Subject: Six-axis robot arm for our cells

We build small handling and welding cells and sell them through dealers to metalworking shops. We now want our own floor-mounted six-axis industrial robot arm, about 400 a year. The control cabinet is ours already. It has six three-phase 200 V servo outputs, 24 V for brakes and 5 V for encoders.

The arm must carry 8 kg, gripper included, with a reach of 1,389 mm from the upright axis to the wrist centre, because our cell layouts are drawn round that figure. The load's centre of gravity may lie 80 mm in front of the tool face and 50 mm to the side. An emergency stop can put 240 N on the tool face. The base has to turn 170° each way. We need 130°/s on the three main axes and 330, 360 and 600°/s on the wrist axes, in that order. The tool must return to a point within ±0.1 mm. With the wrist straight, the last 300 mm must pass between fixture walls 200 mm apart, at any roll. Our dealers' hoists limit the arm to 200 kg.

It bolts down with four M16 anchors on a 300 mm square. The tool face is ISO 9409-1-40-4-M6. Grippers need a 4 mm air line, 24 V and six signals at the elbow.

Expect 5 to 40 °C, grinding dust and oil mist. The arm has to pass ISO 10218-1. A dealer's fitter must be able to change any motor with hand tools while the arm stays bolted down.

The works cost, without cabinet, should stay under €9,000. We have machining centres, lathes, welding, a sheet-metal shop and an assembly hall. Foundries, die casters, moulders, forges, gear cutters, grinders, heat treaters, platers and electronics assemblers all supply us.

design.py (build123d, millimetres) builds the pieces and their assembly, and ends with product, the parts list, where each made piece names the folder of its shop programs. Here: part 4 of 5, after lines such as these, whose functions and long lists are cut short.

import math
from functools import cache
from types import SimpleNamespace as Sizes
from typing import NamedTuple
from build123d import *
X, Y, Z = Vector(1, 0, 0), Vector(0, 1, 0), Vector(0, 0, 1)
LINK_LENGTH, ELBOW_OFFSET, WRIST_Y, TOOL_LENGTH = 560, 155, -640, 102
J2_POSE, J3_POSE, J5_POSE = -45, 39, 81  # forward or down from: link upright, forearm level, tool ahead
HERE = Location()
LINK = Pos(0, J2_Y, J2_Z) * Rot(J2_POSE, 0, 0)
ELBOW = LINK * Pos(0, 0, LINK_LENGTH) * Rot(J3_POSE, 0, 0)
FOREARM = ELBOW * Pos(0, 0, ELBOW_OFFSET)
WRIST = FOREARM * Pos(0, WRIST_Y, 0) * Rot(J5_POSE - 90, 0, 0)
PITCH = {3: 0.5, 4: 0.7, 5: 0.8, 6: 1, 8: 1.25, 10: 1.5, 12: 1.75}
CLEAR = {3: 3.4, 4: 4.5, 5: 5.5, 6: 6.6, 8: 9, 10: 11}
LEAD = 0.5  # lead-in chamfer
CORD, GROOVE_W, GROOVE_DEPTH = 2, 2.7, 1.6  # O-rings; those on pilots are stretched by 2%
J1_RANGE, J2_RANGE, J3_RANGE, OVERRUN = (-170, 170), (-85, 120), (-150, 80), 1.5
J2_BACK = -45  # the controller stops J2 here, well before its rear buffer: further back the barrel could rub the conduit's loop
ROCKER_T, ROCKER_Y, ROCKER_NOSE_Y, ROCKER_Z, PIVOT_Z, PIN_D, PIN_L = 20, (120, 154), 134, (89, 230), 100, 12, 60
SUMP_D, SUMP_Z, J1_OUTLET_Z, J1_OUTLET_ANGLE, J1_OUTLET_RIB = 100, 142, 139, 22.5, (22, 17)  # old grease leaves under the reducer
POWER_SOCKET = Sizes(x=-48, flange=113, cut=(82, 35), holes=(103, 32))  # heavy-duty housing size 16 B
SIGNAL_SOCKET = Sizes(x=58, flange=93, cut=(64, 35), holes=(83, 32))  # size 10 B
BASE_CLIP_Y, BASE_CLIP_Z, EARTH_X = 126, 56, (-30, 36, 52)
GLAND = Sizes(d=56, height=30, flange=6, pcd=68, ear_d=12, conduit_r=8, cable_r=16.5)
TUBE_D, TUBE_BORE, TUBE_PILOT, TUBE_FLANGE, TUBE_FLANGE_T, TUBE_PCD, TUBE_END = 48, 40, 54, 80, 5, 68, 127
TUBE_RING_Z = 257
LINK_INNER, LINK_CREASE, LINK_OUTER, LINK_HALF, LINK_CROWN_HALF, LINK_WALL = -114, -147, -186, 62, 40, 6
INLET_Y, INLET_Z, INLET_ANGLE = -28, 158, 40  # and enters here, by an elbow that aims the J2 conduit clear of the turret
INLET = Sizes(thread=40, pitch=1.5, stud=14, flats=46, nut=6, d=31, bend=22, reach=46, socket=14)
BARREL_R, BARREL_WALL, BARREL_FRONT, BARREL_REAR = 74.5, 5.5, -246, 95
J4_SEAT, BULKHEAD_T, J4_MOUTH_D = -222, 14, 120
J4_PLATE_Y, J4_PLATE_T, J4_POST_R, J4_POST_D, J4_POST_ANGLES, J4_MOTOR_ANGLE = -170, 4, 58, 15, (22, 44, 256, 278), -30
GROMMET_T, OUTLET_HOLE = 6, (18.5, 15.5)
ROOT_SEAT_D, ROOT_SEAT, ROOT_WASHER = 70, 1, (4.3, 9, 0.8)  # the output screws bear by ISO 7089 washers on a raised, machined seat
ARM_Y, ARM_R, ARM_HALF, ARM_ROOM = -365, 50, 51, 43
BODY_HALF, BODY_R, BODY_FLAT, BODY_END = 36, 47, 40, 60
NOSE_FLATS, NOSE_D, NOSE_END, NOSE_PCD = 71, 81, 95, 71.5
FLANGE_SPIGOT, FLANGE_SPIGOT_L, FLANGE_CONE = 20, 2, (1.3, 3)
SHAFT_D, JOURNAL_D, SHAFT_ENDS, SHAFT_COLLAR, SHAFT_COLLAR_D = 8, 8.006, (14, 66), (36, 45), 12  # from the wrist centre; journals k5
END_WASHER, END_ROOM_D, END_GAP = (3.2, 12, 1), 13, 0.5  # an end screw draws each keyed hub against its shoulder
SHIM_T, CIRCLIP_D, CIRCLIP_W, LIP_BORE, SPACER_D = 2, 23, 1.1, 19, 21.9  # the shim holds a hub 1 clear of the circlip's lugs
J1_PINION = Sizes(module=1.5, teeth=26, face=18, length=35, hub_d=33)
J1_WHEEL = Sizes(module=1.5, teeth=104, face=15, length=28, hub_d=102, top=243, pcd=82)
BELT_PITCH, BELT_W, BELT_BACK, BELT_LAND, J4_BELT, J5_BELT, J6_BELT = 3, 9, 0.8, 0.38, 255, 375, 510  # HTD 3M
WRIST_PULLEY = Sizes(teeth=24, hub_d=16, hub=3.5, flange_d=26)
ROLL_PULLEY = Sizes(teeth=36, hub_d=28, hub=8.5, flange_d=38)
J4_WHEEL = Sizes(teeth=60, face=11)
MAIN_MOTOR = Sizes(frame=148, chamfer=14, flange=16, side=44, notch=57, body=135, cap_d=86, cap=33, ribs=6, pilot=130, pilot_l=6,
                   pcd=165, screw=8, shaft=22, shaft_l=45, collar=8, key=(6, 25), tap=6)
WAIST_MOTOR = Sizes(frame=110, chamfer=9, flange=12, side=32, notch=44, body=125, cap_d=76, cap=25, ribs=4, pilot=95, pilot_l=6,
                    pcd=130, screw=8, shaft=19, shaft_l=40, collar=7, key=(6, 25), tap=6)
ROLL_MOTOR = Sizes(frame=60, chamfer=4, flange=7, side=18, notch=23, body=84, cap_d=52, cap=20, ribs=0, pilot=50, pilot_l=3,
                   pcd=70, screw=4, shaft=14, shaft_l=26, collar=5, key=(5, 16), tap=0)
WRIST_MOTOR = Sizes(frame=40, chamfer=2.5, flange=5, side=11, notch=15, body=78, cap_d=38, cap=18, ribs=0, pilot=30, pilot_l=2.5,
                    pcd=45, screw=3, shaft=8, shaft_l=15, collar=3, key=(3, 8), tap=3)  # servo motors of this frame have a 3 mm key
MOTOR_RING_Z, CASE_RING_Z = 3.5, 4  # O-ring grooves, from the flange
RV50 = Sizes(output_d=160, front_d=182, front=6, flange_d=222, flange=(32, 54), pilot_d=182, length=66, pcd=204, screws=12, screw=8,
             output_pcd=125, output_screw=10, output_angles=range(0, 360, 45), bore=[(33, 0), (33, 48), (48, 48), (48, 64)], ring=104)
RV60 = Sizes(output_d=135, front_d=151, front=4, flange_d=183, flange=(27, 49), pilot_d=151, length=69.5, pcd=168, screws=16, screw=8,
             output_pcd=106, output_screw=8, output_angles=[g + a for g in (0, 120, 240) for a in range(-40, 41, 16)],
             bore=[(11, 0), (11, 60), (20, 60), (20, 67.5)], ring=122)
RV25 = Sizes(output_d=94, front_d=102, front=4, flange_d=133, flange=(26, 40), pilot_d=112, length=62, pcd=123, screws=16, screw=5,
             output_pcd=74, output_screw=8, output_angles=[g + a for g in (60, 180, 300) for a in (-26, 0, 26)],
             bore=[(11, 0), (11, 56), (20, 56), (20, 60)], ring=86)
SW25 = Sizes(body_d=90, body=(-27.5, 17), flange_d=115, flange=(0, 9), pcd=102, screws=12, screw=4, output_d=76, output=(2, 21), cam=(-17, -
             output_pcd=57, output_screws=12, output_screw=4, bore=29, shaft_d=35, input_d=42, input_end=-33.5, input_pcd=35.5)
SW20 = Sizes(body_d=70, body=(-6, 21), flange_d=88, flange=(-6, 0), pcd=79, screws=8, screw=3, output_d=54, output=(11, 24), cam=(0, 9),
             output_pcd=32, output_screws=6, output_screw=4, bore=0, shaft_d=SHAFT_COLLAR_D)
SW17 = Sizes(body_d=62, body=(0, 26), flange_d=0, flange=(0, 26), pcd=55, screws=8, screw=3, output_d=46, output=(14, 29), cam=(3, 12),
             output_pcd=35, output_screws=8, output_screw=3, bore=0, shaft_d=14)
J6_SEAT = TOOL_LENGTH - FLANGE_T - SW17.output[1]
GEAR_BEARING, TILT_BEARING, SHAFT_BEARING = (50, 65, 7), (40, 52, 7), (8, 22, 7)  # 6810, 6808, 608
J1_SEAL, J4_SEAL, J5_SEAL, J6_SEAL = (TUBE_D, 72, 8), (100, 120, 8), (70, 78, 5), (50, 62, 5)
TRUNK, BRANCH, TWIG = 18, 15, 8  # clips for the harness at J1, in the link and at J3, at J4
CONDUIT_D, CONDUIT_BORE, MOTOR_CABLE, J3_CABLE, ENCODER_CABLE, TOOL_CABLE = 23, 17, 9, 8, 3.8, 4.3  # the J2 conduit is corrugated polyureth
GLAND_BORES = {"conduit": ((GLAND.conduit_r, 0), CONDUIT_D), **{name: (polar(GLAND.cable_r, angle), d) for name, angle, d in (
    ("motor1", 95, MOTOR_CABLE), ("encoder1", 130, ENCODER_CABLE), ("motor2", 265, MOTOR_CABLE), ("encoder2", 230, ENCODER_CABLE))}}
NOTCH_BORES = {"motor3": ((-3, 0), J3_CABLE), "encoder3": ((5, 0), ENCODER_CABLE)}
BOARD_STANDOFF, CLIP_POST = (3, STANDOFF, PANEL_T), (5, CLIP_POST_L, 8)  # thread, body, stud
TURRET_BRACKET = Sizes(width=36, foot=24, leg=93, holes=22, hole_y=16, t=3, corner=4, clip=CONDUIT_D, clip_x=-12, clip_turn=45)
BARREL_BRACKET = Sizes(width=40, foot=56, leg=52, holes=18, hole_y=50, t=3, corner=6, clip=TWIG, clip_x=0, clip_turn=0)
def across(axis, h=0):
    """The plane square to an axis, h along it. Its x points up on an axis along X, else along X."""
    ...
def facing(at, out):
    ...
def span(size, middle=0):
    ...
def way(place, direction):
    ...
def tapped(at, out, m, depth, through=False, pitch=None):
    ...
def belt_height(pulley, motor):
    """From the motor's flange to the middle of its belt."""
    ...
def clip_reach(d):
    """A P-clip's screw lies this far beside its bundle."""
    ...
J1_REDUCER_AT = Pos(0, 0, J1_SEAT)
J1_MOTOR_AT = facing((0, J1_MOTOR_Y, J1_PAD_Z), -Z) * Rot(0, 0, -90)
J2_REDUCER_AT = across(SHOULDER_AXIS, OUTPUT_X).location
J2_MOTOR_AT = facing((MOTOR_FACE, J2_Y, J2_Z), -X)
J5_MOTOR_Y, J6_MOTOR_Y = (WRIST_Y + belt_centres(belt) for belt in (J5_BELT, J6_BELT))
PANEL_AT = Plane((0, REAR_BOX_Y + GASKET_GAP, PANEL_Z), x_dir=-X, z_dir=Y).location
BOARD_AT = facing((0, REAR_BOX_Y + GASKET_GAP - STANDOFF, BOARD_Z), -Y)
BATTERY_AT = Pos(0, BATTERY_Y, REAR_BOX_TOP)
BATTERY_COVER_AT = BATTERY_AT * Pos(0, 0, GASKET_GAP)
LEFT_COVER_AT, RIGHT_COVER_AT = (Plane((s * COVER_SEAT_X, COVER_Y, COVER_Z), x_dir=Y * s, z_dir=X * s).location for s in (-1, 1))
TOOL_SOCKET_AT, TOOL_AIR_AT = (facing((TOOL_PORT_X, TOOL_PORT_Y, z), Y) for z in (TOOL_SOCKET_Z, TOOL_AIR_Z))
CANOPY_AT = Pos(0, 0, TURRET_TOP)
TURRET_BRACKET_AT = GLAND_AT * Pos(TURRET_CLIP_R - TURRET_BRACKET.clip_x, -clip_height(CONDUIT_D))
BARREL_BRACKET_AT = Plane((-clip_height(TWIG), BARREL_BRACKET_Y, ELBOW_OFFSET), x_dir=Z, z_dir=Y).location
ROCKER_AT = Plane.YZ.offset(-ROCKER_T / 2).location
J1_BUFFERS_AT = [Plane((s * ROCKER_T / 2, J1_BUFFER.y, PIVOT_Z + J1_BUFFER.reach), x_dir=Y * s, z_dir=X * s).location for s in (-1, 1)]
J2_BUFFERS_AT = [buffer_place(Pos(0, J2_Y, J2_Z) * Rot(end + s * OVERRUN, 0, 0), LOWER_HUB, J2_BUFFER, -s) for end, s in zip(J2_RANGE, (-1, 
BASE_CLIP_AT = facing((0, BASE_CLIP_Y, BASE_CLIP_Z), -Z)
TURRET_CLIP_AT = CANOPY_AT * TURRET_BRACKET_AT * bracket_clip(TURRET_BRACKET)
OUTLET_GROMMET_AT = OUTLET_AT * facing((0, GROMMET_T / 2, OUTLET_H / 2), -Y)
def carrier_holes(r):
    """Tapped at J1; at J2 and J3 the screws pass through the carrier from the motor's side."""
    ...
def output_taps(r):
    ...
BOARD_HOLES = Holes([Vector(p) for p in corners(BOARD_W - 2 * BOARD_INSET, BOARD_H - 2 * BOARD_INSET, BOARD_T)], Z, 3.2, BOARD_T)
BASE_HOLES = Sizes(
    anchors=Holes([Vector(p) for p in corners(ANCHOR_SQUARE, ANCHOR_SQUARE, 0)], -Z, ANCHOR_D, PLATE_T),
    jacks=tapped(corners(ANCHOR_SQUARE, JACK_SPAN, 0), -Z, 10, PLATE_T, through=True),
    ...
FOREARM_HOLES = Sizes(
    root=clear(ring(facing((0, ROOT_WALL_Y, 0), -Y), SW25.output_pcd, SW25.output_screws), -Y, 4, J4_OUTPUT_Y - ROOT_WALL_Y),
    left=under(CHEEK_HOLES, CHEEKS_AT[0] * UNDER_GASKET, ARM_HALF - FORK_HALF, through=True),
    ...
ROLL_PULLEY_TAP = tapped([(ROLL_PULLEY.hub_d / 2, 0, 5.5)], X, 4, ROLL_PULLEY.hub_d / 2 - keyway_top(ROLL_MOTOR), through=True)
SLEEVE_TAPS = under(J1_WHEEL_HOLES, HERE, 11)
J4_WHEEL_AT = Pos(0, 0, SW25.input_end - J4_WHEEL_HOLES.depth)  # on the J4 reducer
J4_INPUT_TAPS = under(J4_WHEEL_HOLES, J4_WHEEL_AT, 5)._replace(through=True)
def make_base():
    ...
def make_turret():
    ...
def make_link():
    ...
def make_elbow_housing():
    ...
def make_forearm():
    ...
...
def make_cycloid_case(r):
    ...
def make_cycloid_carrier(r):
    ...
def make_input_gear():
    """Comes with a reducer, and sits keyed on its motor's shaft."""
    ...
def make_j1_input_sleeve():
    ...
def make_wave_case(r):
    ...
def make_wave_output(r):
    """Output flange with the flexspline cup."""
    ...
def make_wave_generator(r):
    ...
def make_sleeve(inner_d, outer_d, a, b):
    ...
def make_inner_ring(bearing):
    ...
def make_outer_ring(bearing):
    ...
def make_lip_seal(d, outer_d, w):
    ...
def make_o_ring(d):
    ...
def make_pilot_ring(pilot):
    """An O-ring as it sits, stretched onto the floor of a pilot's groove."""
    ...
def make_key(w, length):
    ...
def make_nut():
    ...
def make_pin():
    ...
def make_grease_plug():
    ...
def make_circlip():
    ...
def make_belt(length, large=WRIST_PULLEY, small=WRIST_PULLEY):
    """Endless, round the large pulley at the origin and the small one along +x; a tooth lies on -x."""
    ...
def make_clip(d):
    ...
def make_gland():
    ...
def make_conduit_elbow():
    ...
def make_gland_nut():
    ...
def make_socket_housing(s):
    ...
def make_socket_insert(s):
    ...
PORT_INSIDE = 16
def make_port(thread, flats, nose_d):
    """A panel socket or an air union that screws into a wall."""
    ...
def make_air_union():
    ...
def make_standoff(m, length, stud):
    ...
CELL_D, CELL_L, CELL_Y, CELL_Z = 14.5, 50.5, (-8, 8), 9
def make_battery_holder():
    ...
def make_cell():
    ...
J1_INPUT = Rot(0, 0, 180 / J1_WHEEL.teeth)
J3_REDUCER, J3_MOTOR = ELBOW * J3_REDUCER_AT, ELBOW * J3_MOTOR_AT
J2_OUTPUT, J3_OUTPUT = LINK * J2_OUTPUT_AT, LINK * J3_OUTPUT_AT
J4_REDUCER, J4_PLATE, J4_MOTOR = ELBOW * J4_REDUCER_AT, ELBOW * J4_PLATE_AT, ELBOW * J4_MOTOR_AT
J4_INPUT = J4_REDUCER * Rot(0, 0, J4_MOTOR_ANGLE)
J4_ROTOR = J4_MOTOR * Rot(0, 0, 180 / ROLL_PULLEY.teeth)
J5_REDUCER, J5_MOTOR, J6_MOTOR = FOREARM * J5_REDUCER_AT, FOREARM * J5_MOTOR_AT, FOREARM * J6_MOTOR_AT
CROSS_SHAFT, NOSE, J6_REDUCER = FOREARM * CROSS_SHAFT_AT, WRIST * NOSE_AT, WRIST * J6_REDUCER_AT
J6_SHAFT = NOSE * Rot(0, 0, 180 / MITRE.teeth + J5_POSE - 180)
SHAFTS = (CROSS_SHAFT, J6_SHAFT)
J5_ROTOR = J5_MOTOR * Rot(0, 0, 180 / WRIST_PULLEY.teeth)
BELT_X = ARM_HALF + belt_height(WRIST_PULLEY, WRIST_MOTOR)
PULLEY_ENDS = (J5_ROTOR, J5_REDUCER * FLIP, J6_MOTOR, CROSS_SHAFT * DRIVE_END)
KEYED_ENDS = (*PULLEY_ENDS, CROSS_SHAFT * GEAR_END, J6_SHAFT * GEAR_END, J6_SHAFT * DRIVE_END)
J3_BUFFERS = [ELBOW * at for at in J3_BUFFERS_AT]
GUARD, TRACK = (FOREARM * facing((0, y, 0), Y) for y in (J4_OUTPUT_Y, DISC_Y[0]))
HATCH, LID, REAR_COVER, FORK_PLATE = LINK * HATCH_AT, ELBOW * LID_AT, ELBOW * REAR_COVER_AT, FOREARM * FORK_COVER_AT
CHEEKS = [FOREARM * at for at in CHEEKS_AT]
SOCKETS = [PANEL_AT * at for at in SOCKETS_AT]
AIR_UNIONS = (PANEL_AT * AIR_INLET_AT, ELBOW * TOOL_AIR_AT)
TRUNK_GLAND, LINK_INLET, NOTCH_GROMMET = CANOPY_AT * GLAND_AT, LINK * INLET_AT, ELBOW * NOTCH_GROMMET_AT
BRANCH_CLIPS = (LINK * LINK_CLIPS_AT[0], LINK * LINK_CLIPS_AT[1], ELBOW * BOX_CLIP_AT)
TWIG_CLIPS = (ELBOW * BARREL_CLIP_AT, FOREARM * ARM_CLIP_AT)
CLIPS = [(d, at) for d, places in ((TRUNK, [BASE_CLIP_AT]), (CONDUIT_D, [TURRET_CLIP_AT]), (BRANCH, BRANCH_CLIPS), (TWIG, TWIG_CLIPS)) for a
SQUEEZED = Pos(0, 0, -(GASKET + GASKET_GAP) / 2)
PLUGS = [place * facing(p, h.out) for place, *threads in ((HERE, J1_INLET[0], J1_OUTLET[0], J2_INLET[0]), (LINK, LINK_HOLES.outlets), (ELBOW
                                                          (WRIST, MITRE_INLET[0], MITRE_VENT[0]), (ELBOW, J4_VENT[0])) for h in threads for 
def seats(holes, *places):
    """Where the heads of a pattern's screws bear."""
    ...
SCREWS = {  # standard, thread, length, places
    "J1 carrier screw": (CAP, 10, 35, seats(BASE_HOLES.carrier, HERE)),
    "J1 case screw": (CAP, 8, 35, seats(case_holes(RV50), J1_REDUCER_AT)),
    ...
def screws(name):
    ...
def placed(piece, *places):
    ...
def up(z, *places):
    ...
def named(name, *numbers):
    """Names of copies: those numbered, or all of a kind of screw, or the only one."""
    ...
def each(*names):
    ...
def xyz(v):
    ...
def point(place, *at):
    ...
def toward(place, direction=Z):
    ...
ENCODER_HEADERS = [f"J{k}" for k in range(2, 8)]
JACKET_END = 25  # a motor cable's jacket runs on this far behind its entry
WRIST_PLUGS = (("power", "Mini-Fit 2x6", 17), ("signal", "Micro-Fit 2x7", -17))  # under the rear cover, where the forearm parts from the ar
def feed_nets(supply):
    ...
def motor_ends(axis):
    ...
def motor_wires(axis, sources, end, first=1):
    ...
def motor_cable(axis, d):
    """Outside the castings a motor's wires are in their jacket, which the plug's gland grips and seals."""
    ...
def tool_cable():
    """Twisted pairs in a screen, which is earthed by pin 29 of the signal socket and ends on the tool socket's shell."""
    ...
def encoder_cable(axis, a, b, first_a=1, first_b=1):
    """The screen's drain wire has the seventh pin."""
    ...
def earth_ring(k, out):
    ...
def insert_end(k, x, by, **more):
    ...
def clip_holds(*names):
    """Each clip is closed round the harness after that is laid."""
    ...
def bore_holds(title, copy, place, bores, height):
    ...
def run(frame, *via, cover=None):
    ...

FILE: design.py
def arm_harness():
    ends = {"power": insert_end(0, 0, "heavy-duty 42", on="Power socket-1", drawn="Power insert-1", amps=10, mm2=2.5),  # pins 1 to 6 bear 40 A
            "signal": insert_end(1, 0, "heavy-duty 42", on="Base socket-1", drawn="Socket insert-1", amps=10, keyed="smaller housing"),
            "feed": {"board": "Encoder board-1", "ref": "J1"},
            "earth": earth_ring(1, Y),
            "earth splice": {"by": "splice", "at": [EARTH_X[0] / 2, 195, 38], "along": [1, 0, 0]},
            "link earth": earth_ring(5, way(LINK, -Z))}
    for name, copy, by, at in (("air in", "Air union-1", "fitting", AIR_UNIONS[0]), ("air out", "Air union-2", "fitting", AIR_UNIONS[1]),
                               ("tool", "Tool socket-1", "mould", ELBOW * TOOL_SOCKET_AT)):
        ends[name] = {"on": copy, "by": by, "at": point(at, 0, 0, -PORT_INSIDE), "out": toward(at, -Z)}
    for name, by, x in WRIST_PLUGS:
        ends[f"wrist {name}"] = {"by": by, "mates": f"Wrist.{name}", "body": "elbow", "at": point(FOREARM, x, 66, 44), "out": toward(ELBOW, -Y), "row": [1, 0, 0]}
    wires = [["PE", "earth.1", "earth splice.1", "AWG14 PTFE flex green-yellow"], ["PE", "earth splice.1", "link earth.1", "AWG16 PTFE flex green-yellow"]]
    wires += [[net, f"signal.{k}", f"feed.{k}", "AWG24 PTFE " + ("red" if k < 3 else "black" if k < 5 or k > 16 else "blue" if k % 2 else "white"), 0.3 if k < 5 else 0.02]
              for k, net in enumerate(feed_nets("+5V_IN"), 1)]
    cables = [{"kind": "PU hose", "d": 4, "from": "air in", "to": "air out"}, tool_cable()]
    for axis in range(1, 7):
        ends[f"header{axis}"] = {"board": "Encoder board-1", "ref": ENCODER_HEADERS[axis - 1], "keyed": "numbered sleeve"}
        sources = [*(f"power.{3 * axis - k}" for k in (2, 1, 0)), "earth splice.1", f"power.{17 + 2 * axis}", f"power.{18 + 2 * axis}"]
        if axis < 5:
            ends.update(motor_ends(axis))
            wires += motor_wires(axis, sources, f"jacket{axis}" if axis < 4 else f"motor{axis}")
            cables.append(encoder_cable(axis, f"header{axis}", f"encoder{axis}"))
        else:
            wires += motor_wires(axis, sources, "wrist power", 1 + 6 * (axis - 5))
            cables.append(encoder_cable(axis, f"header{axis}", "wrist signal", first_b=1 + 7 * (axis - 5)))

    holds = clip_holds("base", "turret", "link low", "link high", "box")
    holds.update(bore_holds("gland", "Trunk gland-1", TRUNK_GLAND, GLAND_BORES, 0.75 * GLAND.height))
    holds.update(bore_holds("notch", "Notch grommet-1", NOTCH_GROMMET, NOTCH_BORES, GROMMET_T / 2))
    for axis, body, entry, d, inward in ((1, "turret", "gland", MOTOR_CABLE, -1), (2, "turret", "gland", MOTOR_CABLE, -1), (3, "elbow", "notch", J3_CABLE, 1)):
        at, along = (Vector(holds[f"{entry} motor{axis}"][key]) for key in ("at", "along"))
        ends[f"jacket{axis}"] = {"by": "strip", "body": body, "at": xyz(at + along * inward * JACKET_END), "along": xyz(along)}
        cables.append(motor_cable(axis, d))
    holds["inlet"] = {"by": "Conduit elbow-1", "after": "Conduit elbow-1", "at": point(LINK_INLET, INLET.reach - INLET.socket / 2, 0, INLET.nut + INLET.bend), "along": toward(LINK_INLET, X)}
    holds["pipe fork"] = {"at": [0, 0, 400], "along": [0, 0, 1]}
    holds["board fork"] = {"at": [0, 200, 98], "along": [0, 0.5, 0.87]}
    holds["elbow fork"] = {"at": point(ELBOW, -55, -118, 185), "along": toward(ELBOW, Vector(0.8, 0.6, 0))}
    conduit, sheath = f"conduit {CONDUIT_BORE}", "sleeve"  # the sheath is one closed polyurethane tube, 0.5 thick, from the link's inlet into the side box
    runs = [
        run(HERE, "power", 175, "base", cover="braid"),
        run(HERE, "signal", 190, "base"),
        run(HERE, "earth", 75, "earth splice", 85, "base"),
        run(HERE, "air in", 205, "base"),
        run(HERE, "base", 105, "board fork"),
        run(HERE, "signal", 115, (-46, 222, 92), "feed", cover="twisted"),
        *(run(HERE, "board fork", length, f"header{axis}") for axis, length in enumerate((105, 95, 90, 90, 95, 105), 1)),
        # Over 400 mm of the J1 axis the wires and thin cables lie loose and greased, so each twists by itself: 425 degrees a metre, where the thickest, of 4.3 mm, bears 465.
        run(HERE, "base", 488, (0, 50, 44), (0, 12, 56), (0, 0, 90), (0, 0, 250), "pipe fork"),
        *(run(HERE, "pipe fork", length, f"gland {name}") for name, length in (("conduit", 85), ("encoder1", 88), ("encoder2", 88))),
        run(HERE, "pipe fork", 64, "jacket1", JACKET_END, "gland motor1", 255, (8, 40, 524), (50, 70, 505), (73, 80, 440), "motor1"),
        run(HERE, "pipe fork", 64, "jacket2", JACKET_END, "gland motor2", 130, (11, -24, 518), (18, -56, 524), (40, -76, 515), "motor2"),
        run(HERE, "gland encoder1", 305, (-16, 30, 520), (35, 90, 500), (73, 115, 440), "encoder1"),
        run(HERE, "gland encoder2", 175, (0, -28, 535), (16, -64, 550), (45, -78, 548), "encoder2"),
        # The loops over J2 and J3 are clamped at both ends, and aimed so that they stand clear of turret, motors and link.
        run(HERE, "gland conduit", 69.5, "turret", cover=conduit),
        run(HERE, "turret", 880, (75, 80, 595), (120, 170, 615), (122, 268, 610), (55, 335, 600), (-42, 325, 603), (-98, 248, 616), (-105, 150, 632), (-93, 50, 648), "inlet", cover=conduit),
        run(LINK, "inlet", 182, (LINK_INNER + 10, INLET_Y, INLET_Z), (-135, INLET_Y + 3, INLET_Z + 6), (-155, -14, 195), "link low", 116, "link high", cover=sheath),
        run(LINK, "link low", 110, "link earth"),
        run(LINK, "link high", 350, (-160, 0, 470), (-160, 0, LINK_LENGTH), "box", cover=sheath),
        run(ELBOW, "box", 116, (-110, -120, 152), (-88, -132, 176), "elbow fork", cover="braid"),
        run(ELBOW, "box", 146, (-116, -130, 158), (-110, -134, 190), (-105, -108, 201), "tool"),
        run(ELBOW, "box", 120, (-120, -122, 144), (-116, -128, 168), (-106, -110, 176), "air out"),
        run(ELBOW, "elbow fork", 190, (-25, -60, 185), (10, -30, 175), (38, -48, 164), "motor4", cover="braid"),
        run(ELBOW, "elbow fork", 225, (-25, -50, 190), (15, -12, 180), (52, -40, 164), "encoder4"),
        run(ELBOW, "elbow fork", 245, (-38, -60, 175), (-25, 20, 130), (-8, 70, 132), "jacket3", cover="braid"),
        run(ELBOW, "jacket3", JACKET_END, "notch motor3", 150, (0, 90, 20), (28, 92, -14), "motor3"),
        run(ELBOW, "elbow fork", 265, (-32, -60, 170), (-18, 15, 122), (4, 70, 112), "notch encoder3", 130, (15, 90, 38), (45, 92, 18), "encoder3"),
        run(ELBOW, "elbow fork", 220, (-20, -70, 200), (15, 10, 200), "wrist power", cover="braid"),
        run(ELBOW, "elbow fork", 210, (-28, -70, 200), "wrist signal"),
    ]
    return {"name": "Arm", "after": "Grease plug-5", "ends": ends, "holds": holds, "runs": runs, "wires": wires, "cables": cables}


def wrist_harness():
    ends = {name: {"by": by, "mates": f"Arm.wrist {name}", "body": "elbow", "at": point(FOREARM, x, 66, 44), "out": toward(ELBOW, Y), "row": [1, 0, 0]} for name, by, x in WRIST_PLUGS}
    runs = [
        *(run(FOREARM, name, 135, (0.8 * x, 122, 42), (0.4 * x, 140, 22), (0, 126, 2), "barrel") for name, _, x in WRIST_PLUGS),
        # Loose along 440 mm of the J4 axis: 410 degrees a metre.
        run(FOREARM, "barrel", 450, (0, -165, 0), (0, -260, 0), "forearm"),
        run(FOREARM, "forearm", 195, (8, -385, -22), (22, J6_MOTOR_Y - 20, -28), "motor5"),
        run(FOREARM, "forearm", 190, (10, -385, -20), (28, J6_MOTOR_Y - 20, -26), "encoder5"),
        run(FOREARM, "forearm", 120, (-18, -385, 22), "motor6"),
        run(FOREARM, "forearm", 120, (-22, -385, 20), "encoder6"),
    ]
    return {"name": "Wrist", "after": "Clip post-1", "ends": {**ends, **motor_ends(5), **motor_ends(6)}, "holds": clip_holds("barrel", "forearm"), "runs": runs,
            "wires": [wire for k in (0, 1) for wire in motor_wires(5 + k, [f"power.{6 * k + pin}" for pin in range(1, 7)], f"motor{5 + k}")],
            "cables": [encoder_cable(5 + k, "signal", f"encoder{5 + k}", 1 + 7 * k) for k in (0, 1)]}


def earth_leads():
    """From the power socket's leading earth contact, and from the panel, each to a screw of its own on the base."""
    return [{"name": name, "after": "Grease plug-5", "ends": {"far": end, "base": earth_ring(k, Y)}, "runs": [["far", length, "base"]],
             "wires": [["PE", "far.1", "base.1", "AWG14 PTFE flex green-yellow"]]}
            for name, end, k, length in (("Socket earth", insert_end(0, -37, "ferrule", on="Power insert-1"), 2, 175), ("Panel earth", earth_ring(4, -Z), 3, 220))]


def battery_harness():
    hole = BASE_HOLES.lead.at[0]
    return {"name": "Battery", "after": "Battery holder-1",
            "ends": {"cells": {"on": "Battery holder-1", "by": "lead", "at": point(BATTERY_AT, 29, 0, 7), "out": [1, 0, 0], "row": [0, 1, 0], "pitch": 2},
                     "board": {"board": "Encoder board-1", "ref": "J8"}},
            "runs": [["cells", 120, xyz(hole), xyz(hole - Z * 35), "board"]],
            "wires": [["BAT", "cells.1", "board.1", "AWG26 red", 0.01], ["GND", "cells.2", "board.2", "AWG26 black", 0.01]]}


if __name__ == "__main__":
    MAIN_MOTORS, WRIST_MOTORS = (J2_MOTOR_AT, J3_MOTOR), (J5_MOTOR, J6_MOTOR)
    SHAFT_BEARINGS = [at * Pos(0, 0, z) for at in SHAFTS for z in BEARING_SEATS]
    GEAR_BEARING_AT, TILT_BEARING_AT = Pos(0, 0, J1_WHEEL.top - GEAR_BEARING[2]), CROSS_SHAFT * Pos(0, 0, BODY_HALF - TILT_BEARING[2])
    assembly = Compound(children=[
        make_base(),  # Base-1
        make_turret(),  # Turret-1
        LINK * make_link(),  # Link-1
        ELBOW * make_elbow_housing(),  # Elbow housing-1
        FOREARM * make_forearm(),  # Forearm-1
        WRIST * make_tilting_body(),  # Tilting body-1
        NOSE * make_nose(),  # Nose-1
        NOSE * make_tool_flange(),  # Tool flange-1
        *placed(make_side_cover(), BATTERY_COVER_AT, RIGHT_COVER_AT, LEFT_COVER_AT),  # Side cover
        HATCH * make_link_hatch(),  # Link hatch-1
        LID * make_box_lid(),  # Box lid-1
        REAR_COVER * make_rear_cover(),  # Rear cover-1
        *placed(make_cheek_cover(), *CHEEKS),  # Cheek cover
        FORK_PLATE * make_fork_cover(),  # Fork cover-1
        PANEL_AT * make_connector_panel(),  # Connector panel-1
        PANEL_AT * SQUEEZED * make_panel_gasket(),  # Panel gasket-1
        LID * SQUEEZED * make_lid_gasket(),  # Lid gasket-1
        REAR_COVER * SQUEEZED * make_rear_gasket(),  # Rear gasket-1
        *placed(make_cheek_gasket(), *(at * SQUEEZED for at in CHEEKS)),  # Cheek gasket
        BATTERY_COVER_AT * SQUEEZED * make_battery_gasket(),  # Battery gasket-1
        FORK_PLATE * SQUEEZED * make_fork_gasket(),  # Fork gasket-1
        ELBOW * OUTLET_GROMMET_AT * make_outlet_grommet(),  # Outlet grommet-1
        NOTCH_GROMMET * make_notch_grommet(),  # Notch grommet-1
        ROCKER_AT * make_stop_rocker(),  # Stop rocker-1
        *placed(make_j1_buffer(), *J1_BUFFERS_AT),  # J1 buffer
        *placed(make_j2_buffer(), *J2_BUFFERS_AT),  # J2 buffer
        *placed(make_j3_buffer(), *J3_BUFFERS),  # J3 buffer
        CANOPY_AT * make_canopy(),  # Canopy-1
        make_cable_tube(),  # Cable tube-1
        make_standpipe(),  # Standpipe-1
        CANOPY_AT * TURRET_BRACKET_AT * make_turret_bracket(),  # Turret bracket-1
        ELBOW * BARREL_BRACKET_AT * make_barrel_bracket(),  # Barrel bracket-1
        J4_PLATE * make_j4_motor_plate(),  # J4 motor plate-1
        GUARD * make_guard_tube(),  # Guard tube-1
        TRACK * make_seal_sleeve(),  # Seal sleeve-1
        *placed(make_belt_plate(), *WRIST_MOTORS),  # Belt plate
        J1_INPUT * make_j1_centre_gear(),  # J1 centre gear-1
        J1_MOTOR_AT * Pos(0, 0, WAIST_MOTOR.collar) * make_j1_pinion(),  # J1 pinion-1
        J4_INPUT * J4_WHEEL_AT * make_j4_input_pulley(),  # J4 input pulley-1
        J4_ROTOR * Pos(0, 0, ROLL_MOTOR.collar) * make_pulley(ROLL_PULLEY, ROLL_MOTOR),  # J4 motor pulley-1
        *placed(make_pulley(WRIST_PULLEY, WRIST_MOTOR), *up(WRIST_MOTOR.collar, *PULLEY_ENDS)),  # Pulley
        *placed(make_wrist_shaft(), *SHAFTS),  # Wrist shaft
        *placed(make_mitre_gear(), *SHAFTS),  # Mitre gear
        *placed(make_bearing_spacer(), *SHAFTS),  # Bearing spacer
        CROSS_SHAFT * make_bearing_cartridge(),  # Bearing cartridge-1
        NOSE * make_j6_cartridge(),  # J6 cartridge-1
        BOARD_AT * make_encoder_board(),  # Encoder board-1
        J1_MOTOR_AT * make_motor_stator(WAIST_MOTOR),  # J1 motor stator-1
        J1_MOTOR_AT * make_motor_rotor(WAIST_MOTOR),  # J1 motor rotor-1
        J1_MOTOR_AT * make_motor_brake(WAIST_MOTOR),  # J1 motor brake-1
        J1_MOTOR_AT * make_motor_encoder(WAIST_MOTOR),  # J1 motor encoder-1
        *placed(make_motor_stator(MAIN_MOTOR), *MAIN_MOTORS),  # Main motor stator
        *placed(make_motor_rotor(MAIN_MOTOR), *MAIN_MOTORS),  # Main motor rotor
        *placed(make_motor_brake(MAIN_MOTOR), *MAIN_MOTORS),  # Main motor brake
        *placed(make_motor_encoder(MAIN_MOTOR), *MAIN_MOTORS),  # Main motor encoder
        J4_MOTOR * make_motor_stator(ROLL_MOTOR),  # J4 motor stator-1
        J4_ROTOR * make_motor_rotor(ROLL_MOTOR),  # J4 motor rotor-1
        J4_MOTOR * make_motor_brake(ROLL_MOTOR),  # J4 motor brake-1
        J4_MOTOR * make_motor_encoder(ROLL_MOTOR),  # J4 motor encoder-1
        *placed(make_motor_stator(WRIST_MOTOR), *WRIST_MOTORS),  # Wrist motor stator
        *placed(make_motor_rotor(WRIST_MOTOR), J5_ROTOR, J6_MOTOR),  # Wrist motor rotor
        *placed(make_motor_brake(WRIST_MOTOR), *WRIST_MOTORS),  # Wrist motor brake
        *placed(make_motor_encoder(WRIST_MOTOR), *WRIST_MOTORS),  # Wrist motor encoder
        J1_REDUCER_AT * make_cycloid_case(RV50),  # J1 reducer case-1
        J1_REDUCER_AT * make_cycloid_carrier(RV50),  # J1 reducer carrier-1
        J1_INPUT * make_j1_input_sleeve(),  # J1 reducer input-1
        J2_REDUCER_AT * make_cycloid_case(RV60),  # J2 reducer case-1
        J2_OUTPUT * make_cycloid_carrier(RV60),  # J2 reducer carrier-1
        J2_MOTOR_AT * make_input_gear(),  # J2 reducer input-1
        J3_REDUCER * make_cycloid_case(RV25),  # J3 reducer case-1
        J3_OUTPUT * make_cycloid_carrier(RV25),  # J3 reducer carrier-1
        J3_MOTOR * make_input_gear(),  # J3 reducer input-1
        J4_REDUCER * make_wave_case(SW25),  # J4 reducer case-1
        J4_REDUCER * make_wave_output(SW25),  # J4 flexspline-1
        J4_INPUT * make_wave_generator(SW25),  # J4 wave generator-1
        J5_REDUCER * make_wave_case(SW20),  # J5 reducer case-1
        WRIST * across(Axis.X, -ARM_HALF).location * make_wave_output(SW20),  # J5 flexspline-1
        J5_REDUCER * make_wave_generator(SW20),  # J5 wave generator-1
        J6_REDUCER * make_wave_case(SW17),  # J6 reducer case-1
        J6_REDUCER * make_wave_output(SW17),  # J6 flexspline-1
        J6_SHAFT * Pos(0, 0, J6_SEAT) * make_wave_generator(SW17),  # J6 wave generator-1
        GEAR_BEARING_AT * make_inner_ring(GEAR_BEARING),  # Gear bearing inner ring-1
        GEAR_BEARING_AT * make_outer_ring(GEAR_BEARING),  # Gear bearing outer ring-1
        TILT_BEARING_AT * make_inner_ring(TILT_BEARING),  # Tilt bearing inner ring-1
        TILT_BEARING_AT * make_outer_ring(TILT_BEARING),  # Tilt bearing outer ring-1
        *placed(make_inner_ring(SHAFT_BEARING), *SHAFT_BEARINGS),  # Shaft bearing inner ring
        *placed(make_outer_ring(SHAFT_BEARING), *SHAFT_BEARINGS),  # Shaft bearing outer ring
        *placed(make_circlip(), *up(CIRCLIP_Z, *SHAFTS)),  # Circlip
        *placed(make_sleeve(SHAFT_D + 0.1, SHAFT_COLLAR_D, 0, SHIM_T), *up(BEARING_SEATS[0] - SHIM_T, *SHAFTS), *up(CIRCLIP_Z, *SHAFTS)),  # Shim
        Pos(0, 0, SUMP_Z - J1_SEAL[2]) * make_lip_seal(*J1_SEAL),  # J1 seal-1
        J4_REDUCER * Pos(0, 0, J4_SEAT - BARREL_FRONT) * FLIP * make_lip_seal(*J4_SEAL),  # J4 seal-1
        WRIST * across(Axis.X, -BODY_HALF).location * make_lip_seal(*J5_SEAL),  # J5 seal-1
        NOSE * Pos(0, 0, NOSE_END - LEAD) * FLIP * make_lip_seal(*J6_SEAL),  # J6 seal-1
        NOSE * Pos(0, 0, FLANGE_TIP - GROOVE_DEPTH / 2) * make_o_ring(FLANGE_SPIGOT - 2 * CORD),  # O-ring 16-1
        J3_OUTPUT * Pos(0, 0, GROOVE_DEPTH / 2) * make_o_ring(RV25.ring),  # O-ring 86-1
        J2_OUTPUT * Pos(0, 0, GROOVE_DEPTH / 2) * make_o_ring(RV60.ring),  # O-ring 122-1
        J1_REDUCER_AT * Pos(0, 0, GROOVE_DEPTH / 2) * make_o_ring(RV50.ring),  # O-ring 104-1
        Pos(0, 0, TUBE_RING_Z) * make_pilot_ring(TUBE_PILOT),  # O-ring 50-1
        J1_MOTOR_AT * Pos(0, 0, MOTOR_RING_Z) * make_pilot_ring(WAIST_MOTOR.pilot),  # O-ring 90-1
        J3_REDUCER * Pos(0, 0, RV25.flange[1] + CASE_RING_Z) * make_pilot_ring(RV25.pilot_d),  # O-ring 106-1
        *placed(make_pilot_ring(MAIN_MOTOR.pilot), *up(MOTOR_RING_Z, *MAIN_MOTORS)),  # O-ring 124
        J2_REDUCER_AT * Pos(0, 0, RV60.flange[1] + CASE_RING_Z) * make_pilot_ring(RV60.pilot_d),  # O-ring 145-1
        J1_REDUCER_AT * Pos(0, 0, RV50.flange[1] + CASE_RING_Z) * make_pilot_ring(RV50.pilot_d),  # O-ring 175-1
        *placed(make_key(*MAIN_MOTOR.key), J1_MOTOR_AT * key_place(WAIST_MOTOR), *(at * key_place(MAIN_MOTOR) for at in MAIN_MOTORS)),  # Main key
        J4_ROTOR * key_place(ROLL_MOTOR) * make_key(*ROLL_MOTOR.key),  # J4 key-1
        *placed(make_key(*WRIST_MOTOR.key), *(at * key_place(WRIST_MOTOR) for at in KEYED_ENDS)),  # Wrist key
        *placed(make_sleeve(*END_WASHER[:2], 0, END_WASHER[2]), *up(HUB_END, *KEYED_ENDS)),  # End washer
        *placed(make_sleeve(*ROOT_WASHER[:2], 0, ROOT_WASHER[2]), *seats(FOREARM_HOLES.root, FOREARM)),  # J4 output washer
        J1_MOTOR_AT * Pos(0, 0, WAIST_MOTOR.collar + J1_PINION.length) * make_sleeve(CLEAR[6], 22, 0, 2),  # Pinion washer-1
        facing(BASE_HOLES.pivot.at[0], -Y) * make_pin(),  # Rocker pin-1
        J4_PLATE * Pos(0, 0, belt_height(ROLL_PULLEY, ROLL_MOTOR)) * Rot(0, 0, J4_MOTOR_ANGLE) * make_belt(J4_BELT, J4_WHEEL, ROLL_PULLEY),  # J4 belt-1
        CROSS_SHAFT * Pos(0, 0, -BELT_X) * Rot(0, 0, -90) * make_belt(J5_BELT),  # J5 belt-1
        CROSS_SHAFT * Pos(0, 0, BELT_X) * Rot(0, 0, -90) * make_belt(J6_BELT),  # J6 belt-1
        LINK_INLET * make_conduit_elbow(),  # Conduit elbow-1
        *placed(make_grease_plug(), *PLUGS),  # Grease plug
        BASE_CLIP_AT * make_clip(TRUNK),  # Trunk clip-1
        TRUNK_GLAND * make_gland(),  # Trunk gland-1
        LINK_INLET * Pos(0, 0, -LINK_WALL) * make_gland_nut(),  # Gland nut-1
        TURRET_CLIP_AT * make_clip(CONDUIT_D),  # Conduit clip-1
        *placed(make_clip(BRANCH), *BRANCH_CLIPS),  # Arm clip
        *placed(make_clip(TWIG), *TWIG_CLIPS),  # Wrist clip
        *placed(make_nut(), *(at * Pos(clip_reach(b.clip), 0, -b.t) * FLIP for b, at in ((TURRET_BRACKET, TURRET_CLIP_AT), (BARREL_BRACKET, TWIG_CLIPS[0])))),  # Clip nut
        SOCKETS[0] * make_socket_housing(POWER_SOCKET),  # Power socket-1
        SOCKETS[0] * make_socket_insert(POWER_SOCKET),  # Power insert-1
        SOCKETS[1] * make_socket_housing(SIGNAL_SOCKET),  # Base socket-1
        SOCKETS[1] * make_socket_insert(SIGNAL_SOCKET),  # Socket insert-1
        *placed(make_air_union(), *AIR_UNIONS),  # Air union
        ELBOW * TOOL_SOCKET_AT * make_port(16, 19, 15),  # Tool socket-1
        *placed(make_standoff(*BOARD_STANDOFF), *(BOARD_AT * Pos(p.X, p.Y) for p in BOARD_HOLES.at)),  # Standoff
        TWIG_CLIPS[1] * Pos(clip_reach(TWIG), 0) * make_standoff(*CLIP_POST),  # Clip post-1
        BATTERY_AT * make_battery_holder(),  # Battery holder-1
        *placed(make_cell(), *(BATTERY_AT * Pos(0, y, CELL_Z) for y in CELL_Y)),  # Cell
        *screws("J1 carrier screw"),  # J1 carrier screw
        *screws("J1 case screw"),  # J1 case screw
        *screws("J1 motor screw"),  # J1 motor screw
        *screws("J1 gear screw"),  # J1 gear screw
        *screws("J1 pinion screw"),  # J1 pinion screw
        *screws("J1 buffer screw"),  # J1 buffer screw
        *screws("J2 buffer screw"),  # J2 buffer screw
        *screws("J3 buffer screw"),  # J3 buffer screw
        *screws("Canopy screw"),  # Canopy screw
        *screws("Gland screw"),  # Gland screw
        *screws("Tube screw"),  # Tube screw
        *screws("Panel screw"),  # Panel screw
        *screws("Socket screw"),  # Socket screw
        *screws("Board screw"),  # Board screw
        *screws("Holder screw"),  # Holder screw
        *screws("Earth screw"),  # Earth screw
        *screws("Cover screw"),  # Cover screw
        *screws("Clip screw"),  # Clip screw
        *screws("J2 case screw"),  # J2 case screw
        *screws("J3 case screw"),  # J3 case screw
        *screws("J2 hub screw"),  # J2 hub screw
        *screws("J3 hub screw"),  # J3 hub screw
        *screws("Main motor screw"),  # Main motor screw
        *screws("Input gear screw"),  # Input gear screw
        *screws("Hatch screw"),  # Hatch screw
        *screws("Lid screw"),  # Lid screw
        *screws("Rear cover screw"),  # Rear cover screw
        *screws("J4 case screw"),  # J4 case screw
        *screws("J4 output screw"),  # J4 output screw
        *screws("J4 pulley screw"),  # J4 pulley screw
        *screws("J4 plate screw"),  # J4 plate screw
        *screws("J4 motor screw"),  # J4 motor screw
        *screws("J4 set screw"),  # J4 set screw
        *screws("Bracket screw"),  # Bracket screw
        *screws("Wrist motor screw"),  # Wrist motor screw
        *screws("Belt plate screw"),  # Belt plate screw
        *screws("End screw"),  # End screw
        *screws("Cheek screw"),  # Cheek screw
        *screws("Fork cover screw"),  # Fork cover screw

        *screws("J5 case screw"),  # J5 case screw
        *screws("J5 output screw"),  # J5 output screw
        *screws("Cartridge screw"),  # Cartridge screw
        *screws("J6 case screw"),  # J6 case screw
        *screws("Nose screw"),  # Nose screw
        *screws("Flange screw"),  # Flange screw
    ])

    ORANGE, MOTOR_GREY = "#ff8a0a paint", "#454542 paint"
    CAST_ALLOY, BAR_ALLOY, GEAR_STEEL = "aluminium A356", "aluminium 6061-T6", "case-hardening steel 16MnCr5"
    MADE = [
        ("cast iron", ORANGE, ["Base"]),
        ("ductile iron", ORANGE, ["Turret", "Link"]),
        (CAST_ALLOY, ORANGE, ["Elbow housing", "Forearm", "Side cover", "Box lid", "Rear cover", "Cheek cover"]),
        (BAR_ALLOY, ORANGE, ["Tilting body", "Nose"]),
        (BAR_ALLOY, "aluminium", ["J6 cartridge", "Bearing spacer"]),
        ("steel DC01", ORANGE, ["Link hatch", "Fork cover", "Connector panel", "Canopy"]),
        ("steel DC01", "zinc steel", ["Turret bracket"]),
        ("mild steel S235", "zinc steel", ["J4 motor plate", "Belt plate", "Barrel bracket"]),
        ("steel C45", "blackened steel", ["Cable tube", "Bearing cartridge"]),
        ("steel C45", "steel", ["Seal sleeve"]),
        ("structural steel S355", "zinc steel", ["Stop rocker"]),
        ("TPU", "#ff8a0a plastic", ["J1 buffer", "J2 buffer", "J3 buffer"]),
        ("steel C45", ORANGE, ["Tool flange"]),
        ("alloy steel 42CrMo4", "steel", ["Wrist shaft"]),
        (GEAR_STEEL, "steel", ["J1 centre gear", "J1 pinion"]),
        ("acetal (POM)", "white plastic", ["Guard tube"]),
        ("PVC", "black plastic", ["Standpipe"]),
        ("rubber NBR", "black rubber", ["Panel gasket", "Lid gasket", "Rear gasket", "Cheek gasket", "Battery gasket", "Fork gasket", "Outlet grommet", "Notch grommet"]),
        ("FR4", "green", ["Encoder board"]),
    ]

    def female(*sets):
        return [{"male": False, "d": h.d, "pitch": h.pitch, "from": xyz(p), "to": xyz(p - h.out * h.depth)} for h in sets if h.pitch for p in h.at]

    def male(d, pitch, a, b):
        return [{"male": True, "d": d, "pitch": pitch, "from": [0, 0, a], "to": [0, 0, b]}]

    def bought(name, material, finish, grams, threads=None, **more):
        return {"bought": name, "material": material, "finish": finish, "grams": grams, **({"threads": threads} if threads else {}), **more}

    def motor_pieces(name, m, title, grams):
        return {f"{name} stator": bought(title, "steel", MOTOR_GREY, round(0.62 * grams)),
                f"{name} rotor": bought(title, "steel", "bright steel", round(0.22 * grams), m.tap and female(shaft_tap(m))),
                f"{name} brake": bought(title, "steel", "zinc steel", round(0.12 * grams)),
                f"{name} encoder": bought(title, "aluminium", MOTOR_GREY, round(0.04 * grams))}

    def reducer_pieces(names, title, grams, output_holes, *input_holes):
        return {name: bought(title, "alloy steel", finish, g, threads)
                for name, finish, g, threads in zip(names, ("grey steel", "bright steel", "bright steel"), grams, (None, female(output_holes), female(*input_holes)))}

    def cycloid(j):
        return [f"{j} reducer case", f"{j} reducer carrier", f"{j} reducer input"]

    def wave(j):
        return [f"{j} reducer case", f"{j} flexspline", f"{j} wave generator"]

    def motor(name, k=1, parts=("stator", "brake", "encoder")):
        return [f"{name} {part}-{k}" for part in parts]

    def rings(name, k=1):
        return [f"{name} bearing inner ring-{k}", f"{name} bearing outer ring-{k}"]

    def fixing(k):
        return [f"Wrist key-{k}", f"End washer-{k}", f"End screw-{k}"]

    pieces = {
        **{name: {"folder": name.lower().replace(" ", "_"), "material": material, "finish": finish} for material, finish, names in MADE for name in names},
        **{name: {"bought": f"{standard} M{m}x{length}"} for name, (standard, m, length, _) in SCREWS.items()},
        **{f"O-ring {d}": {"bought": f"ORING {d}x{CORD}"} for d in (16, 50, 86, 90, 104, 106, 122, 124, 145, 175)},
        **motor_pieces("J1 motor", WAIST_MOTOR, "AC servo motor, frame 110, 200 V 1.2 kW, 4 N m at 3000 rpm, keyed shaft 19 x 40 with oil seal, O-ring pilot, with 24 V brake and absolute encoder", 6200),
        **motor_pieces("Main motor", MAIN_MOTOR, "AC servo motor, frame 148, 200 V 1.5 kW, 4.8 N m at 3000 rpm, 4500 at most, keyed shaft 22 x 45 with oil seal, O-ring pilot, with 24 V brake and absolute encoder", 9800),
        **motor_pieces("J4 motor", ROLL_MOTOR, "AC servo motor, frame 60, 200 V 200 W, 0.64 N m at 3000 rpm, 6000 at most, short keyed shaft 14 x 26, with 24 V brake and absolute encoder", 1300),
        **motor_pieces("Wrist motor", WRIST_MOTOR, "AC servo motor, frame 40, 200 V 100 W, 0.32 N m at 3000 rpm, 6000 at most, short keyed and tapped shaft 8 x 15, with 24 V brake and absolute encoder", 650),
        **reducer_pieces(cycloid("J1"), "cycloidal reducer, hollow, size 50C, 32.5 to 1, 490 N m, with main bearings and seal", (5400, 8400, 800), carrier_holes(RV50), SLEEVE_TAPS),
        **reducer_pieces(cycloid("J2"), "cycloidal reducer, size 60N, 161 to 1, 600 N m, with main bearings, seal and input gear", (3200, 5400, 300), carrier_holes(RV60)),
        **reducer_pieces(cycloid("J3"), "cycloidal reducer, size 25N, 126 to 1, 245 N m, with main bearings, seal and input gear", (1300, 2200, 300), carrier_holes(RV25)),
        **reducer_pieces(wave("J4"), "strain wave reducer, hollow size 25 with output pilot, 50 to 1, 39 N m, crossed roller bearing, closed and greased for life", (1400, 450, 200), output_taps(SW25), J4_INPUT_TAPS),
        **reducer_pieces(wave("J5"), "strain wave reducer, flat size 20 with keyed input shaft, 80 to 1, 24 N m, crossed roller bearing", (400, 220, 90), output_taps(SW20), shaft_tap(WRIST_MOTOR).moved(FLIP)),
        **reducer_pieces(wave("J6"), "strain wave reducer, flat size 17 with keyed hub, 50 to 1, 11 N m, crossed roller bearing", (240, 160, 60), output_taps(SW17)),
        **{f"Gear bearing {part} ring": bought("ball bearing 6810, 50 x 65 x 7", "bearing steel", "ground steel", 26) for part in ("inner", "outer")},
        **{f"Tilt bearing {part} ring": bought("sealed ball bearing 6808, 40 x 52 x 7", "bearing steel", "ground steel", 16) for part in ("inner", "outer")},
        **{f"Shaft bearing {part} ring": {"bought": "BEARING 608"} for part in ("inner", "outer")},  # sealed on both sides
        **{f"{j} seal": bought("rotary shaft seal {} x {} x {}, type A, nbr".format(*size), "rubber", "black rubber", g) for j, size, g in (("J1", J1_SEAL, 37), ("J4", J4_SEAL, 60), ("J5", J5_SEAL, 10), ("J6", J6_SEAL, 12))},
        **{f"{j} belt": bought(f"timing belt round-tooth 3 mm, 9 wide, endless, {n} long, {n // BELT_PITCH} teeth", "rubber", "black rubber", n / 50, flexible=True) for j, n in (("J4", J4_BELT), ("J5", J5_BELT), ("J6", J6_BELT))},
        **{name: bought(f"timing pulley HTD 3M, {p.teeth} teeth, 9 mm belt, {form}", "aluminium 6061", "aluminium", g, threads) for name, p, form, g, threads in (
            ("Pulley", WRIST_PULLEY, "two flanges, keyed and counterbored bore 8", 13, None), ("J4 motor pulley", ROLL_PULLEY, "two flanges, keyed bore 14", 36, female(ROLL_PULLEY_TAP)),
            ("J4 input pulley", J4_WHEEL, "no flanges, stepped bore 29 and 42, six side holes", 45, None))},
        "Mitre gear": bought("ground zerol mitre gear, module 2, 16 teeth, case-hardened, keyed bore 8", "alloy steel", "ground steel", 36),
        "Trunk gland": bought(f"split cable entry with two-screw flange, inserts for one conduit {CONDUIT_BORE} and four cables", "PA6", "black plastic", 50),
        "Conduit elbow": bought(f"split 90 degree elbow fitting for corrugated conduit {CONDUIT_BORE}, M40x1.5", "PA6", "black plastic", 35, male(INLET.thread, INLET.pitch, 0, -INLET.stud)),
        "Gland nut": bought("split lock nut M40x1.5", "PA6", "black plastic", 5, female(tapped([(0, 0, 0)], Z, INLET.thread, INLET.nut, pitch=INLET.pitch))),
        **{name: bought(f"P-clip {d} mm, rubber-lined steel, M5", "zinc steel", "zinc steel", d / 2) for name, d in (("Trunk clip", TRUNK), ("Conduit clip", CONDUIT_D), ("Arm clip", BRANCH), ("Wrist clip", TWIG))},
        "Grommet": bought("open rubber grommet, bore 34, for a 40 hole in a 6 wall", "rubber", "black rubber", 7),
        "Circlip": bought("internal circlip DIN472 22 x 1", "spring steel", "black steel", 1, flexible=True),
        "Shim": bought(f"shim ring {SHAFT_D} x {SHAFT_COLLAR_D} x {SHIM_T}", "steel", "bright steel", 1),
        "J4 output washer": {"bought": "ISO7089 M4"},  # 300 HV
        "Main key": bought("parallel key DIN6885 A 6 x 6 x 25, steel C45", "steel", "bright steel", 7),
        "J4 key": bought("parallel key DIN6885 A 5 x 5 x 16, steel C45", "steel", "bright steel", 3),
        "Wrist key": bought("parallel key DIN6885 A 3 x 3 x 8, steel C45", "steel", "bright steel", 0.5),
        "End washer": bought("shaft end washer 3.2 x 12 x 1", "steel", "zinc steel", 0.8),
        "Pinion washer": bought("large washer ISO7094 6.6 x 22 x 2", "steel", "zinc steel", 6),
        "Rocker pin": bought(f"hardened dowel pin ISO8734 {PIN_D} x {PIN_L}", "hardened steel", "ground steel", 44),
        "Grease plug": bought("screw plug DIN906 M10x1, hexagon socket", "steel", "zinc steel", 4, male(10, 1, 0, -8)),
        "Clip nut": {"bought": "ISO4032 M5"},
        **{name: bought("heavy-duty panel connector size 16 B, 250 V, 6 crimp pins 40 A and 36 of 10 A, leading earth contact", *look) for name, *look in (
            ("Power socket", "aluminium", "grey paint", 160), ("Power insert", "PC", "light grey plastic", 100))},
        "Base socket": bought("heavy-duty panel connector size 10 B, 42 crimp pins, 250 V 10 A", "aluminium", "grey paint", 130),
        "Socket insert": bought("heavy-duty panel connector size 10 B, 42 crimp pins, 250 V 10 A", "PC", "light grey plastic", 70),
        "Air union": bought("push-in bulkhead union for 4 mm hose, M12x1", "brass", "nickel", 16, male(12, 1, 0, -8)),
        "Tool socket": bought("panel socket M12 A, 8 pins, 30 V 2 A, M16x1.5", "brass", "nickel", 22, male(16, 1.5, 0, -8)),
        **{name: bought(f"male-female hexagon standoff M{m} x {n} + {stud}", "brass", "brass", g, male(m, PITCH[m], -n, -n - stud) + female(tapped([(0, 0, 0)], Z, m, 2 * m)))
           for name, (m, n, stud), g in (("Standoff", BOARD_STANDOFF, 2), ("Clip post", CLIP_POST, 16))},
        "Battery holder": bought("battery holder 2 x AA in parallel, with diodes and leads", "PP", "black plastic", 12),
        "Cell": bought("primary cell ER14505, 3.6 V 2.4 Ah", "steel", "purple plastic", 18),
    }

    J4_WASHERS = named("J4 output washer", *range(1, SW25.output_screws + 1))
    bodies = {
        "base": each("Base"),
        "turret": each("Turret", "J1 reducer case", "J1 case screw", "O-ring 175", "Cable tube", "O-ring 50", "Gear bearing inner ring", "Tube screw", "Canopy", "Canopy screw",
                       "Standpipe", "Trunk gland", "Gland screw", "Turret bracket", *named("Bracket screw", 1, 2), "Conduit clip", "Clip screw-2", "Clip nut-1", *motor("J1 motor"), "J1 motor screw", "O-ring 90",
                       "Side cover-2", "Side cover-3", *named("Cover screw", *range(5, 13)), *named("Grease plug", 1, 3), *named("J2 buffer", 1, 2), "J2 buffer screw",
                       "J2 reducer case", "J2 case screw", "O-ring 145", *motor("Main motor"), "O-ring 124-1", *named("Main motor screw", 1, 2, 3, 4)),
        "J1 centre gear": each("J1 reducer input", "J1 centre gear", "J1 gear screw", "Gear bearing outer ring"),
        "J1 rotor": each("J1 motor rotor", "J1 pinion", "Main key-1", "Pinion washer", "J1 pinion screw"),
        "J2 rotor": each("Main motor rotor-1", "J2 reducer input", "Main key-2", "Input gear screw-1"),
        "link": each("Link", "J2 reducer carrier", "J3 reducer carrier", "J2 hub screw", "J3 hub screw", "O-ring 122", "O-ring 86", *named("Grease plug", 4, 5), "Earth screw-5",
                     "Link hatch", "Hatch screw", "Conduit elbow", "Gland nut", *named("Arm clip", 1, 2), *named("Clip screw", 3, 4)),
        "elbow": each("Elbow housing", "J3 reducer case", "J3 case screw", "O-ring 106", *motor("Main motor", 2), "O-ring 124-2", *named("Main motor screw", 5, 6, 7, 8),
                      *named("Grease plug", 6, 7, 10), *named("J3 buffer", 1, 2), "J3 buffer screw", "J4 reducer case", "J4 case screw", "J4 seal", "J4 motor plate", "J4 plate screw",
                      *motor("J4 motor"), "J4 motor screw", "J4 belt", "Barrel bracket", *named("Bracket screw", 3, 4), "Wrist clip-1", "Arm clip-3", *named("Clip screw", 5, 6), "Clip nut-2",
                      "Tool socket", "Air union-2", "Box lid", "Lid gasket", "Lid screw", "Rear cover", "Rear gasket", "Rear cover screw", "Outlet grommet", "Notch grommet"),
        "J3 rotor": each("Main motor rotor-2", "J3 reducer input", "Main key-3", "Input gear screw-2"),
        "J4 input": each("J4 wave generator", "J4 input pulley", "J4 pulley screw"),
        "J4 rotor": each("J4 motor rotor", "J4 motor pulley", "J4 key", "J4 set screw"),
        "forearm": each("Forearm", "Seal sleeve", "Guard tube", "J4 flexspline", "J4 output screw", *J4_WASHERS, "Fork gasket", "Fork cover", "Fork cover screw", *named("Cheek cover", 1, 2),
                        *named("Cheek gasket", 1, 2), "Cheek screw", *motor("Wrist motor"), *motor("Wrist motor", 2), "Wrist motor screw", *named("Belt plate", 1, 2), "Belt plate screw",
                        "J5 belt", "J6 belt", "Wrist clip-2", "Clip screw-7", "Clip post", "J5 reducer case", "J5 case screw", "Bearing cartridge", "Cartridge screw", "Tilt bearing inner ring",
                        *named("Shaft bearing outer ring", 1, 2), "Bearing spacer-1", "Circlip-1"),
        "J5 input": each("J5 wave generator", "Pulley-2", *fixing(2)),
        "J5 rotor": each("Wrist motor rotor-1", "Pulley-1", *fixing(1)),
        "wrist": each("Tilting body", "J5 flexspline", "J5 output screw", "J5 seal", "Tilt bearing outer ring", "J6 cartridge", *named("Shaft bearing outer ring", 3, 4), "Circlip-2",
                      "Bearing spacer-2", *named("Grease plug", 8, 9), "J6 reducer case", "J6 case screw", "Nose", "Nose screw", "J6 seal"),
        "flange": each("Tool flange", "J6 flexspline", "Flange screw", "O-ring 16"),
        "J6 shaft": each("Wrist shaft-2", "J6 wave generator", "Mitre gear-2", *fixing(6), *fixing(7), *named("Shim", 2, 4), *named("Shaft bearing inner ring", 3, 4)),
        "cross shaft": each("Wrist shaft-1", "Mitre gear-1", "Pulley-4", *fixing(4), *fixing(5), *named("Shim", 1, 3), *named("Shaft bearing inner ring", 1, 2)),
        "J6 rotor": each("Wrist motor rotor-2", "Pulley-3", *fixing(3)),
    }

    # The lip seals are drawn at the size of their bores; their rubber cases are sold 0.2 to 0.3 larger
    PRESSED = [("J1 seal-1", "Base-1"), ("J4 seal-1", "Elbow housing-1"), ("J5 seal-1", "Tilting body-1"), ("J6 seal-1", "Nose-1"), ("Rocker pin-1", "Base-1"), ("Seal sleeve-1", "Forearm-1"),
               ("Gear bearing outer ring-1", "J1 centre gear-1"), ("Tilt bearing outer ring-1", "Tilting body-1"),
               ("Gear bearing inner ring-1", "Cable tube-1"),  # a push fit, kept in place by its balls
               *((f"Shaft bearing inner ring-{k}", f"Wrist shaft-{(k + 1) // 2}") for k in (1, 2, 3, 4))]
    SNAPPED = [("Cell-1", "Battery holder-1"), ("Cell-2", "Battery holder-1")]
    GLUED = [("Outlet grommet-1", "Elbow housing-1"), ("Notch grommet-1", "Elbow housing-1")]

    def hinge(name, on, moves, place, travel=None, pose=0):
        return {"name": name, "type": "hinge", "on": on, "moves": moves, "at": point(place), "axis": toward(place), **({"range": [a - pose for a in travel]} if travel else {})}

    # The ranges are the controller's. Buffers meet 1.5 degrees beyond them at J1 (dog on rocker), J2 and J3 (the link's lugs), but J2's rear one only at 86.5 degrees back; J4 to J6 have no hard stops.
    joints = [
        hinge("J1", "base", "turret", J1_REDUCER_AT, J1_RANGE),
        hinge("J2", "turret", "link", J2_REDUCER_AT, (J2_BACK, J2_RANGE[1]), J2_POSE),
        hinge("J3", "link", "elbow", J3_REDUCER, J3_RANGE, J3_POSE),
        hinge("J4", "elbow", "forearm", J4_REDUCER, span(360)),
        hinge("J5", "forearm", "wrist", CROSS_SHAFT, span(270), J5_POSE),
        hinge("J6", "wrist", "flange", J6_REDUCER, span(720)),
        *(hinge(name, on, name, place) for name, on, place in (
            ("J1 centre gear", "turret", GEAR_BEARING_AT), ("J1 rotor", "turret", J1_MOTOR_AT), ("J2 rotor", "turret", J2_MOTOR_AT), ("J3 rotor", "elbow", J3_MOTOR),
            ("J4 input", "elbow", J4_REDUCER), ("J4 rotor", "elbow", J4_MOTOR), ("J5 input", "forearm", J5_REDUCER), ("J5 rotor", "forearm", J5_MOTOR * FLIP),
            ("J6 shaft", "wrist", SHAFT_BEARINGS[2]), ("cross shaft", "wrist", SHAFT_BEARINGS[0]), ("J6 rotor", "forearm", J6_MOTOR))),
    ]

    couples = [
        {"follows": "J1 centre gear", "drive": "J1", "ratio": -32.5, "between": each("J1 reducer input", "J1 reducer carrier"), "unit": True},
        {"follows": "J1 rotor", "drive": "J1 centre gear", "ratio": J1_WHEEL.teeth / J1_PINION.teeth, "between": each("J1 pinion", "J1 centre gear")},
        {"follows": "J2 rotor", "drive": "J2", "ratio": -161, "between": each("J2 reducer input", "J2 reducer carrier"), "unit": True},
        {"follows": "J3 rotor", "drive": "J3", "ratio": 126, "between": each("J3 reducer input", "J3 reducer carrier"), "unit": True},
        {"follows": "J4 input", "drive": "J4", "ratio": -50, "between": each("J4 wave generator", "J4 flexspline"), "unit": True},
        {"follows": "J4 rotor", "drive": "J4 input", "between": each("J4 motor pulley", "J4 input pulley"), "belt": "J4 belt-1"},
        {"follows": "J5 input", "drive": "J5", "ratio": -80, "between": each("J5 wave generator", "J5 flexspline"), "unit": True},
        {"follows": "J5 rotor", "drive": "J5 input", "between": named("Pulley", 1, 2), "belt": "J5 belt-1"},
        {"follows": "J6 shaft", "drive": "J6", "ratio": -50, "between": each("J6 wave generator", "J6 flexspline"), "unit": True},
        {"follows": "cross shaft", "drive": "J6 shaft", "ratio": -1, "between": named("Mitre gear", 1, 2)},
        {"follows": "J6 rotor", "drive": "cross shaft", "between": named("Pulley", 3, 4), "belt": "J6 belt-1"},
    ]

    # Each torque is the lesser of the reducer's and motor x ratio x efficiency (cycloidal 0.8, strain wave 0.7, gear pair or belt 0.98); motors peak at three times rated.
    drives = [{"joint": joint, "by": motor(name, k, ("stator", "rotor")), "rated": rated, "peak": peak, "speed": speed, "brake": True, **({"with": "J5"} if joint == "J6" else {})}
              for joint, name, k, rated, peak, speed in (("J1", "J1 motor", 1, 405, 1215, 130), ("J2", "Main motor", 1, 600, 1500, 130), ("J3", "Main motor", 2, 245, 612, 130),
                                                         ("J4", "J4 motor", 1, 35, 98, 330), ("J5", "Wrist motor", 1, 17, 51, 360), ("J6", "Wrist motor", 2, 10, 23, 600))]

    def start(*names):
        return {"put": each(*names)}

    def put(place, direction, travel, *names):
        """One step for each name, or list of names, all from one side."""
        return [{"put": each(*name) if isinstance(name, list) else [name] if name[0] == "@" else each(name), "from": toward(place, direction), "travel": travel} for name in names]

    def led(place, name, *moves):
        return {"put": name if isinstance(name, list) else [name], "path": [toward(place, Vector(move)) for move in moves]}

    def group(name, *steps):
        return {"group": name, "steps": list(steps)}

    def whole_motor(name, k=1):
        return start(*motor(name, k), f"{name} rotor-{k}")

    def stretched(name):  # an O-ring is stretched over its pilot
        return {"put": [name], "in_place": "opened"}

    def clipped(clip, k, travel=24):
        return put(CLIPS[k - 1][1], Z, travel, clip, f"Clip screw-{k}")

    def four(name, k):
        return named(name, *range(4 * k - 3, 4 * k + 1))

    def main_motor_steps(j, k, place):
        return [group(f"{j} motor", whole_motor("Main motor", k), stretched(f"O-ring 124-{k}"), *put(place, X, 10, f"Main key-{k + 1}"),
                      *put(place, Z, 80, f"{j} reducer input", f"Input gear screw-{k}")),
                *put(place, -Z, 130, f"@{j} motor", four("Main motor screw", k))]

    def buffer_steps(j, places, travel=24):
        count = len(named(f"{j} buffer screw")) // 2
        return [step for k, at in enumerate(places) for step in put(at, Z, travel, f"{j} buffer-{k + 1}", named(f"{j} buffer screw", *range(k * count + 1, (k + 1) * count + 1)))]

    def keyed_on(k, hub, travel=20):
        key, *clamp = fixing(k)
        return [*put(KEYED_ENDS[k - 1], X, 5, key), *put(KEYED_ENDS[k - 1], Z, travel, hub, *clamp)]

    def cartridge_steps(name, k, housing):
        at = SHAFTS[k - 1]
        return [group(f"{name} shaft", start(f"Wrist shaft-{k}"), *put(at, -Z, 30, rings("Shaft", 2 * k - 1)), *put(at, Z, 40, f"Bearing spacer-{k}", rings("Shaft", 2 * k))),
                group(f"{name} cartridge", start(housing), *put(at, Z, 50, f"@{name} shaft", f"Circlip-{k}", f"Shim-{k + 2}"), *put(at, -Z, 20, f"Shim-{k}"), *keyed_on(4 + k, f"Mitre gear-{k}"))]

    def looped(belt):  # endless: lifted over a flange, at J4 on the bench, at the wrist with the plate slid forward on its loose screws
        return {"put": each(belt), "in_place": "wound"}

    def wrist_motor_steps(j, k, place):
        near, far = 2 * k - 1, 2 * k
        return [group(f"{j} motor", whole_motor("Wrist motor", k), *put(place, Z, 25, f"Belt plate-{k}"), *put(place, -Z, 100, four("Wrist motor screw", k)), *keyed_on(near, f"Pulley-{near}")),
                *put(place, Z, 110, f"@{j} motor", four("Belt plate screw", k)), *keyed_on(far, f"Pulley-{far}"), looped(f"{j} belt")]

    order = [
        group("rocker", start("Stop rocker"), *buffer_steps("J1", J1_BUFFERS_AT)),
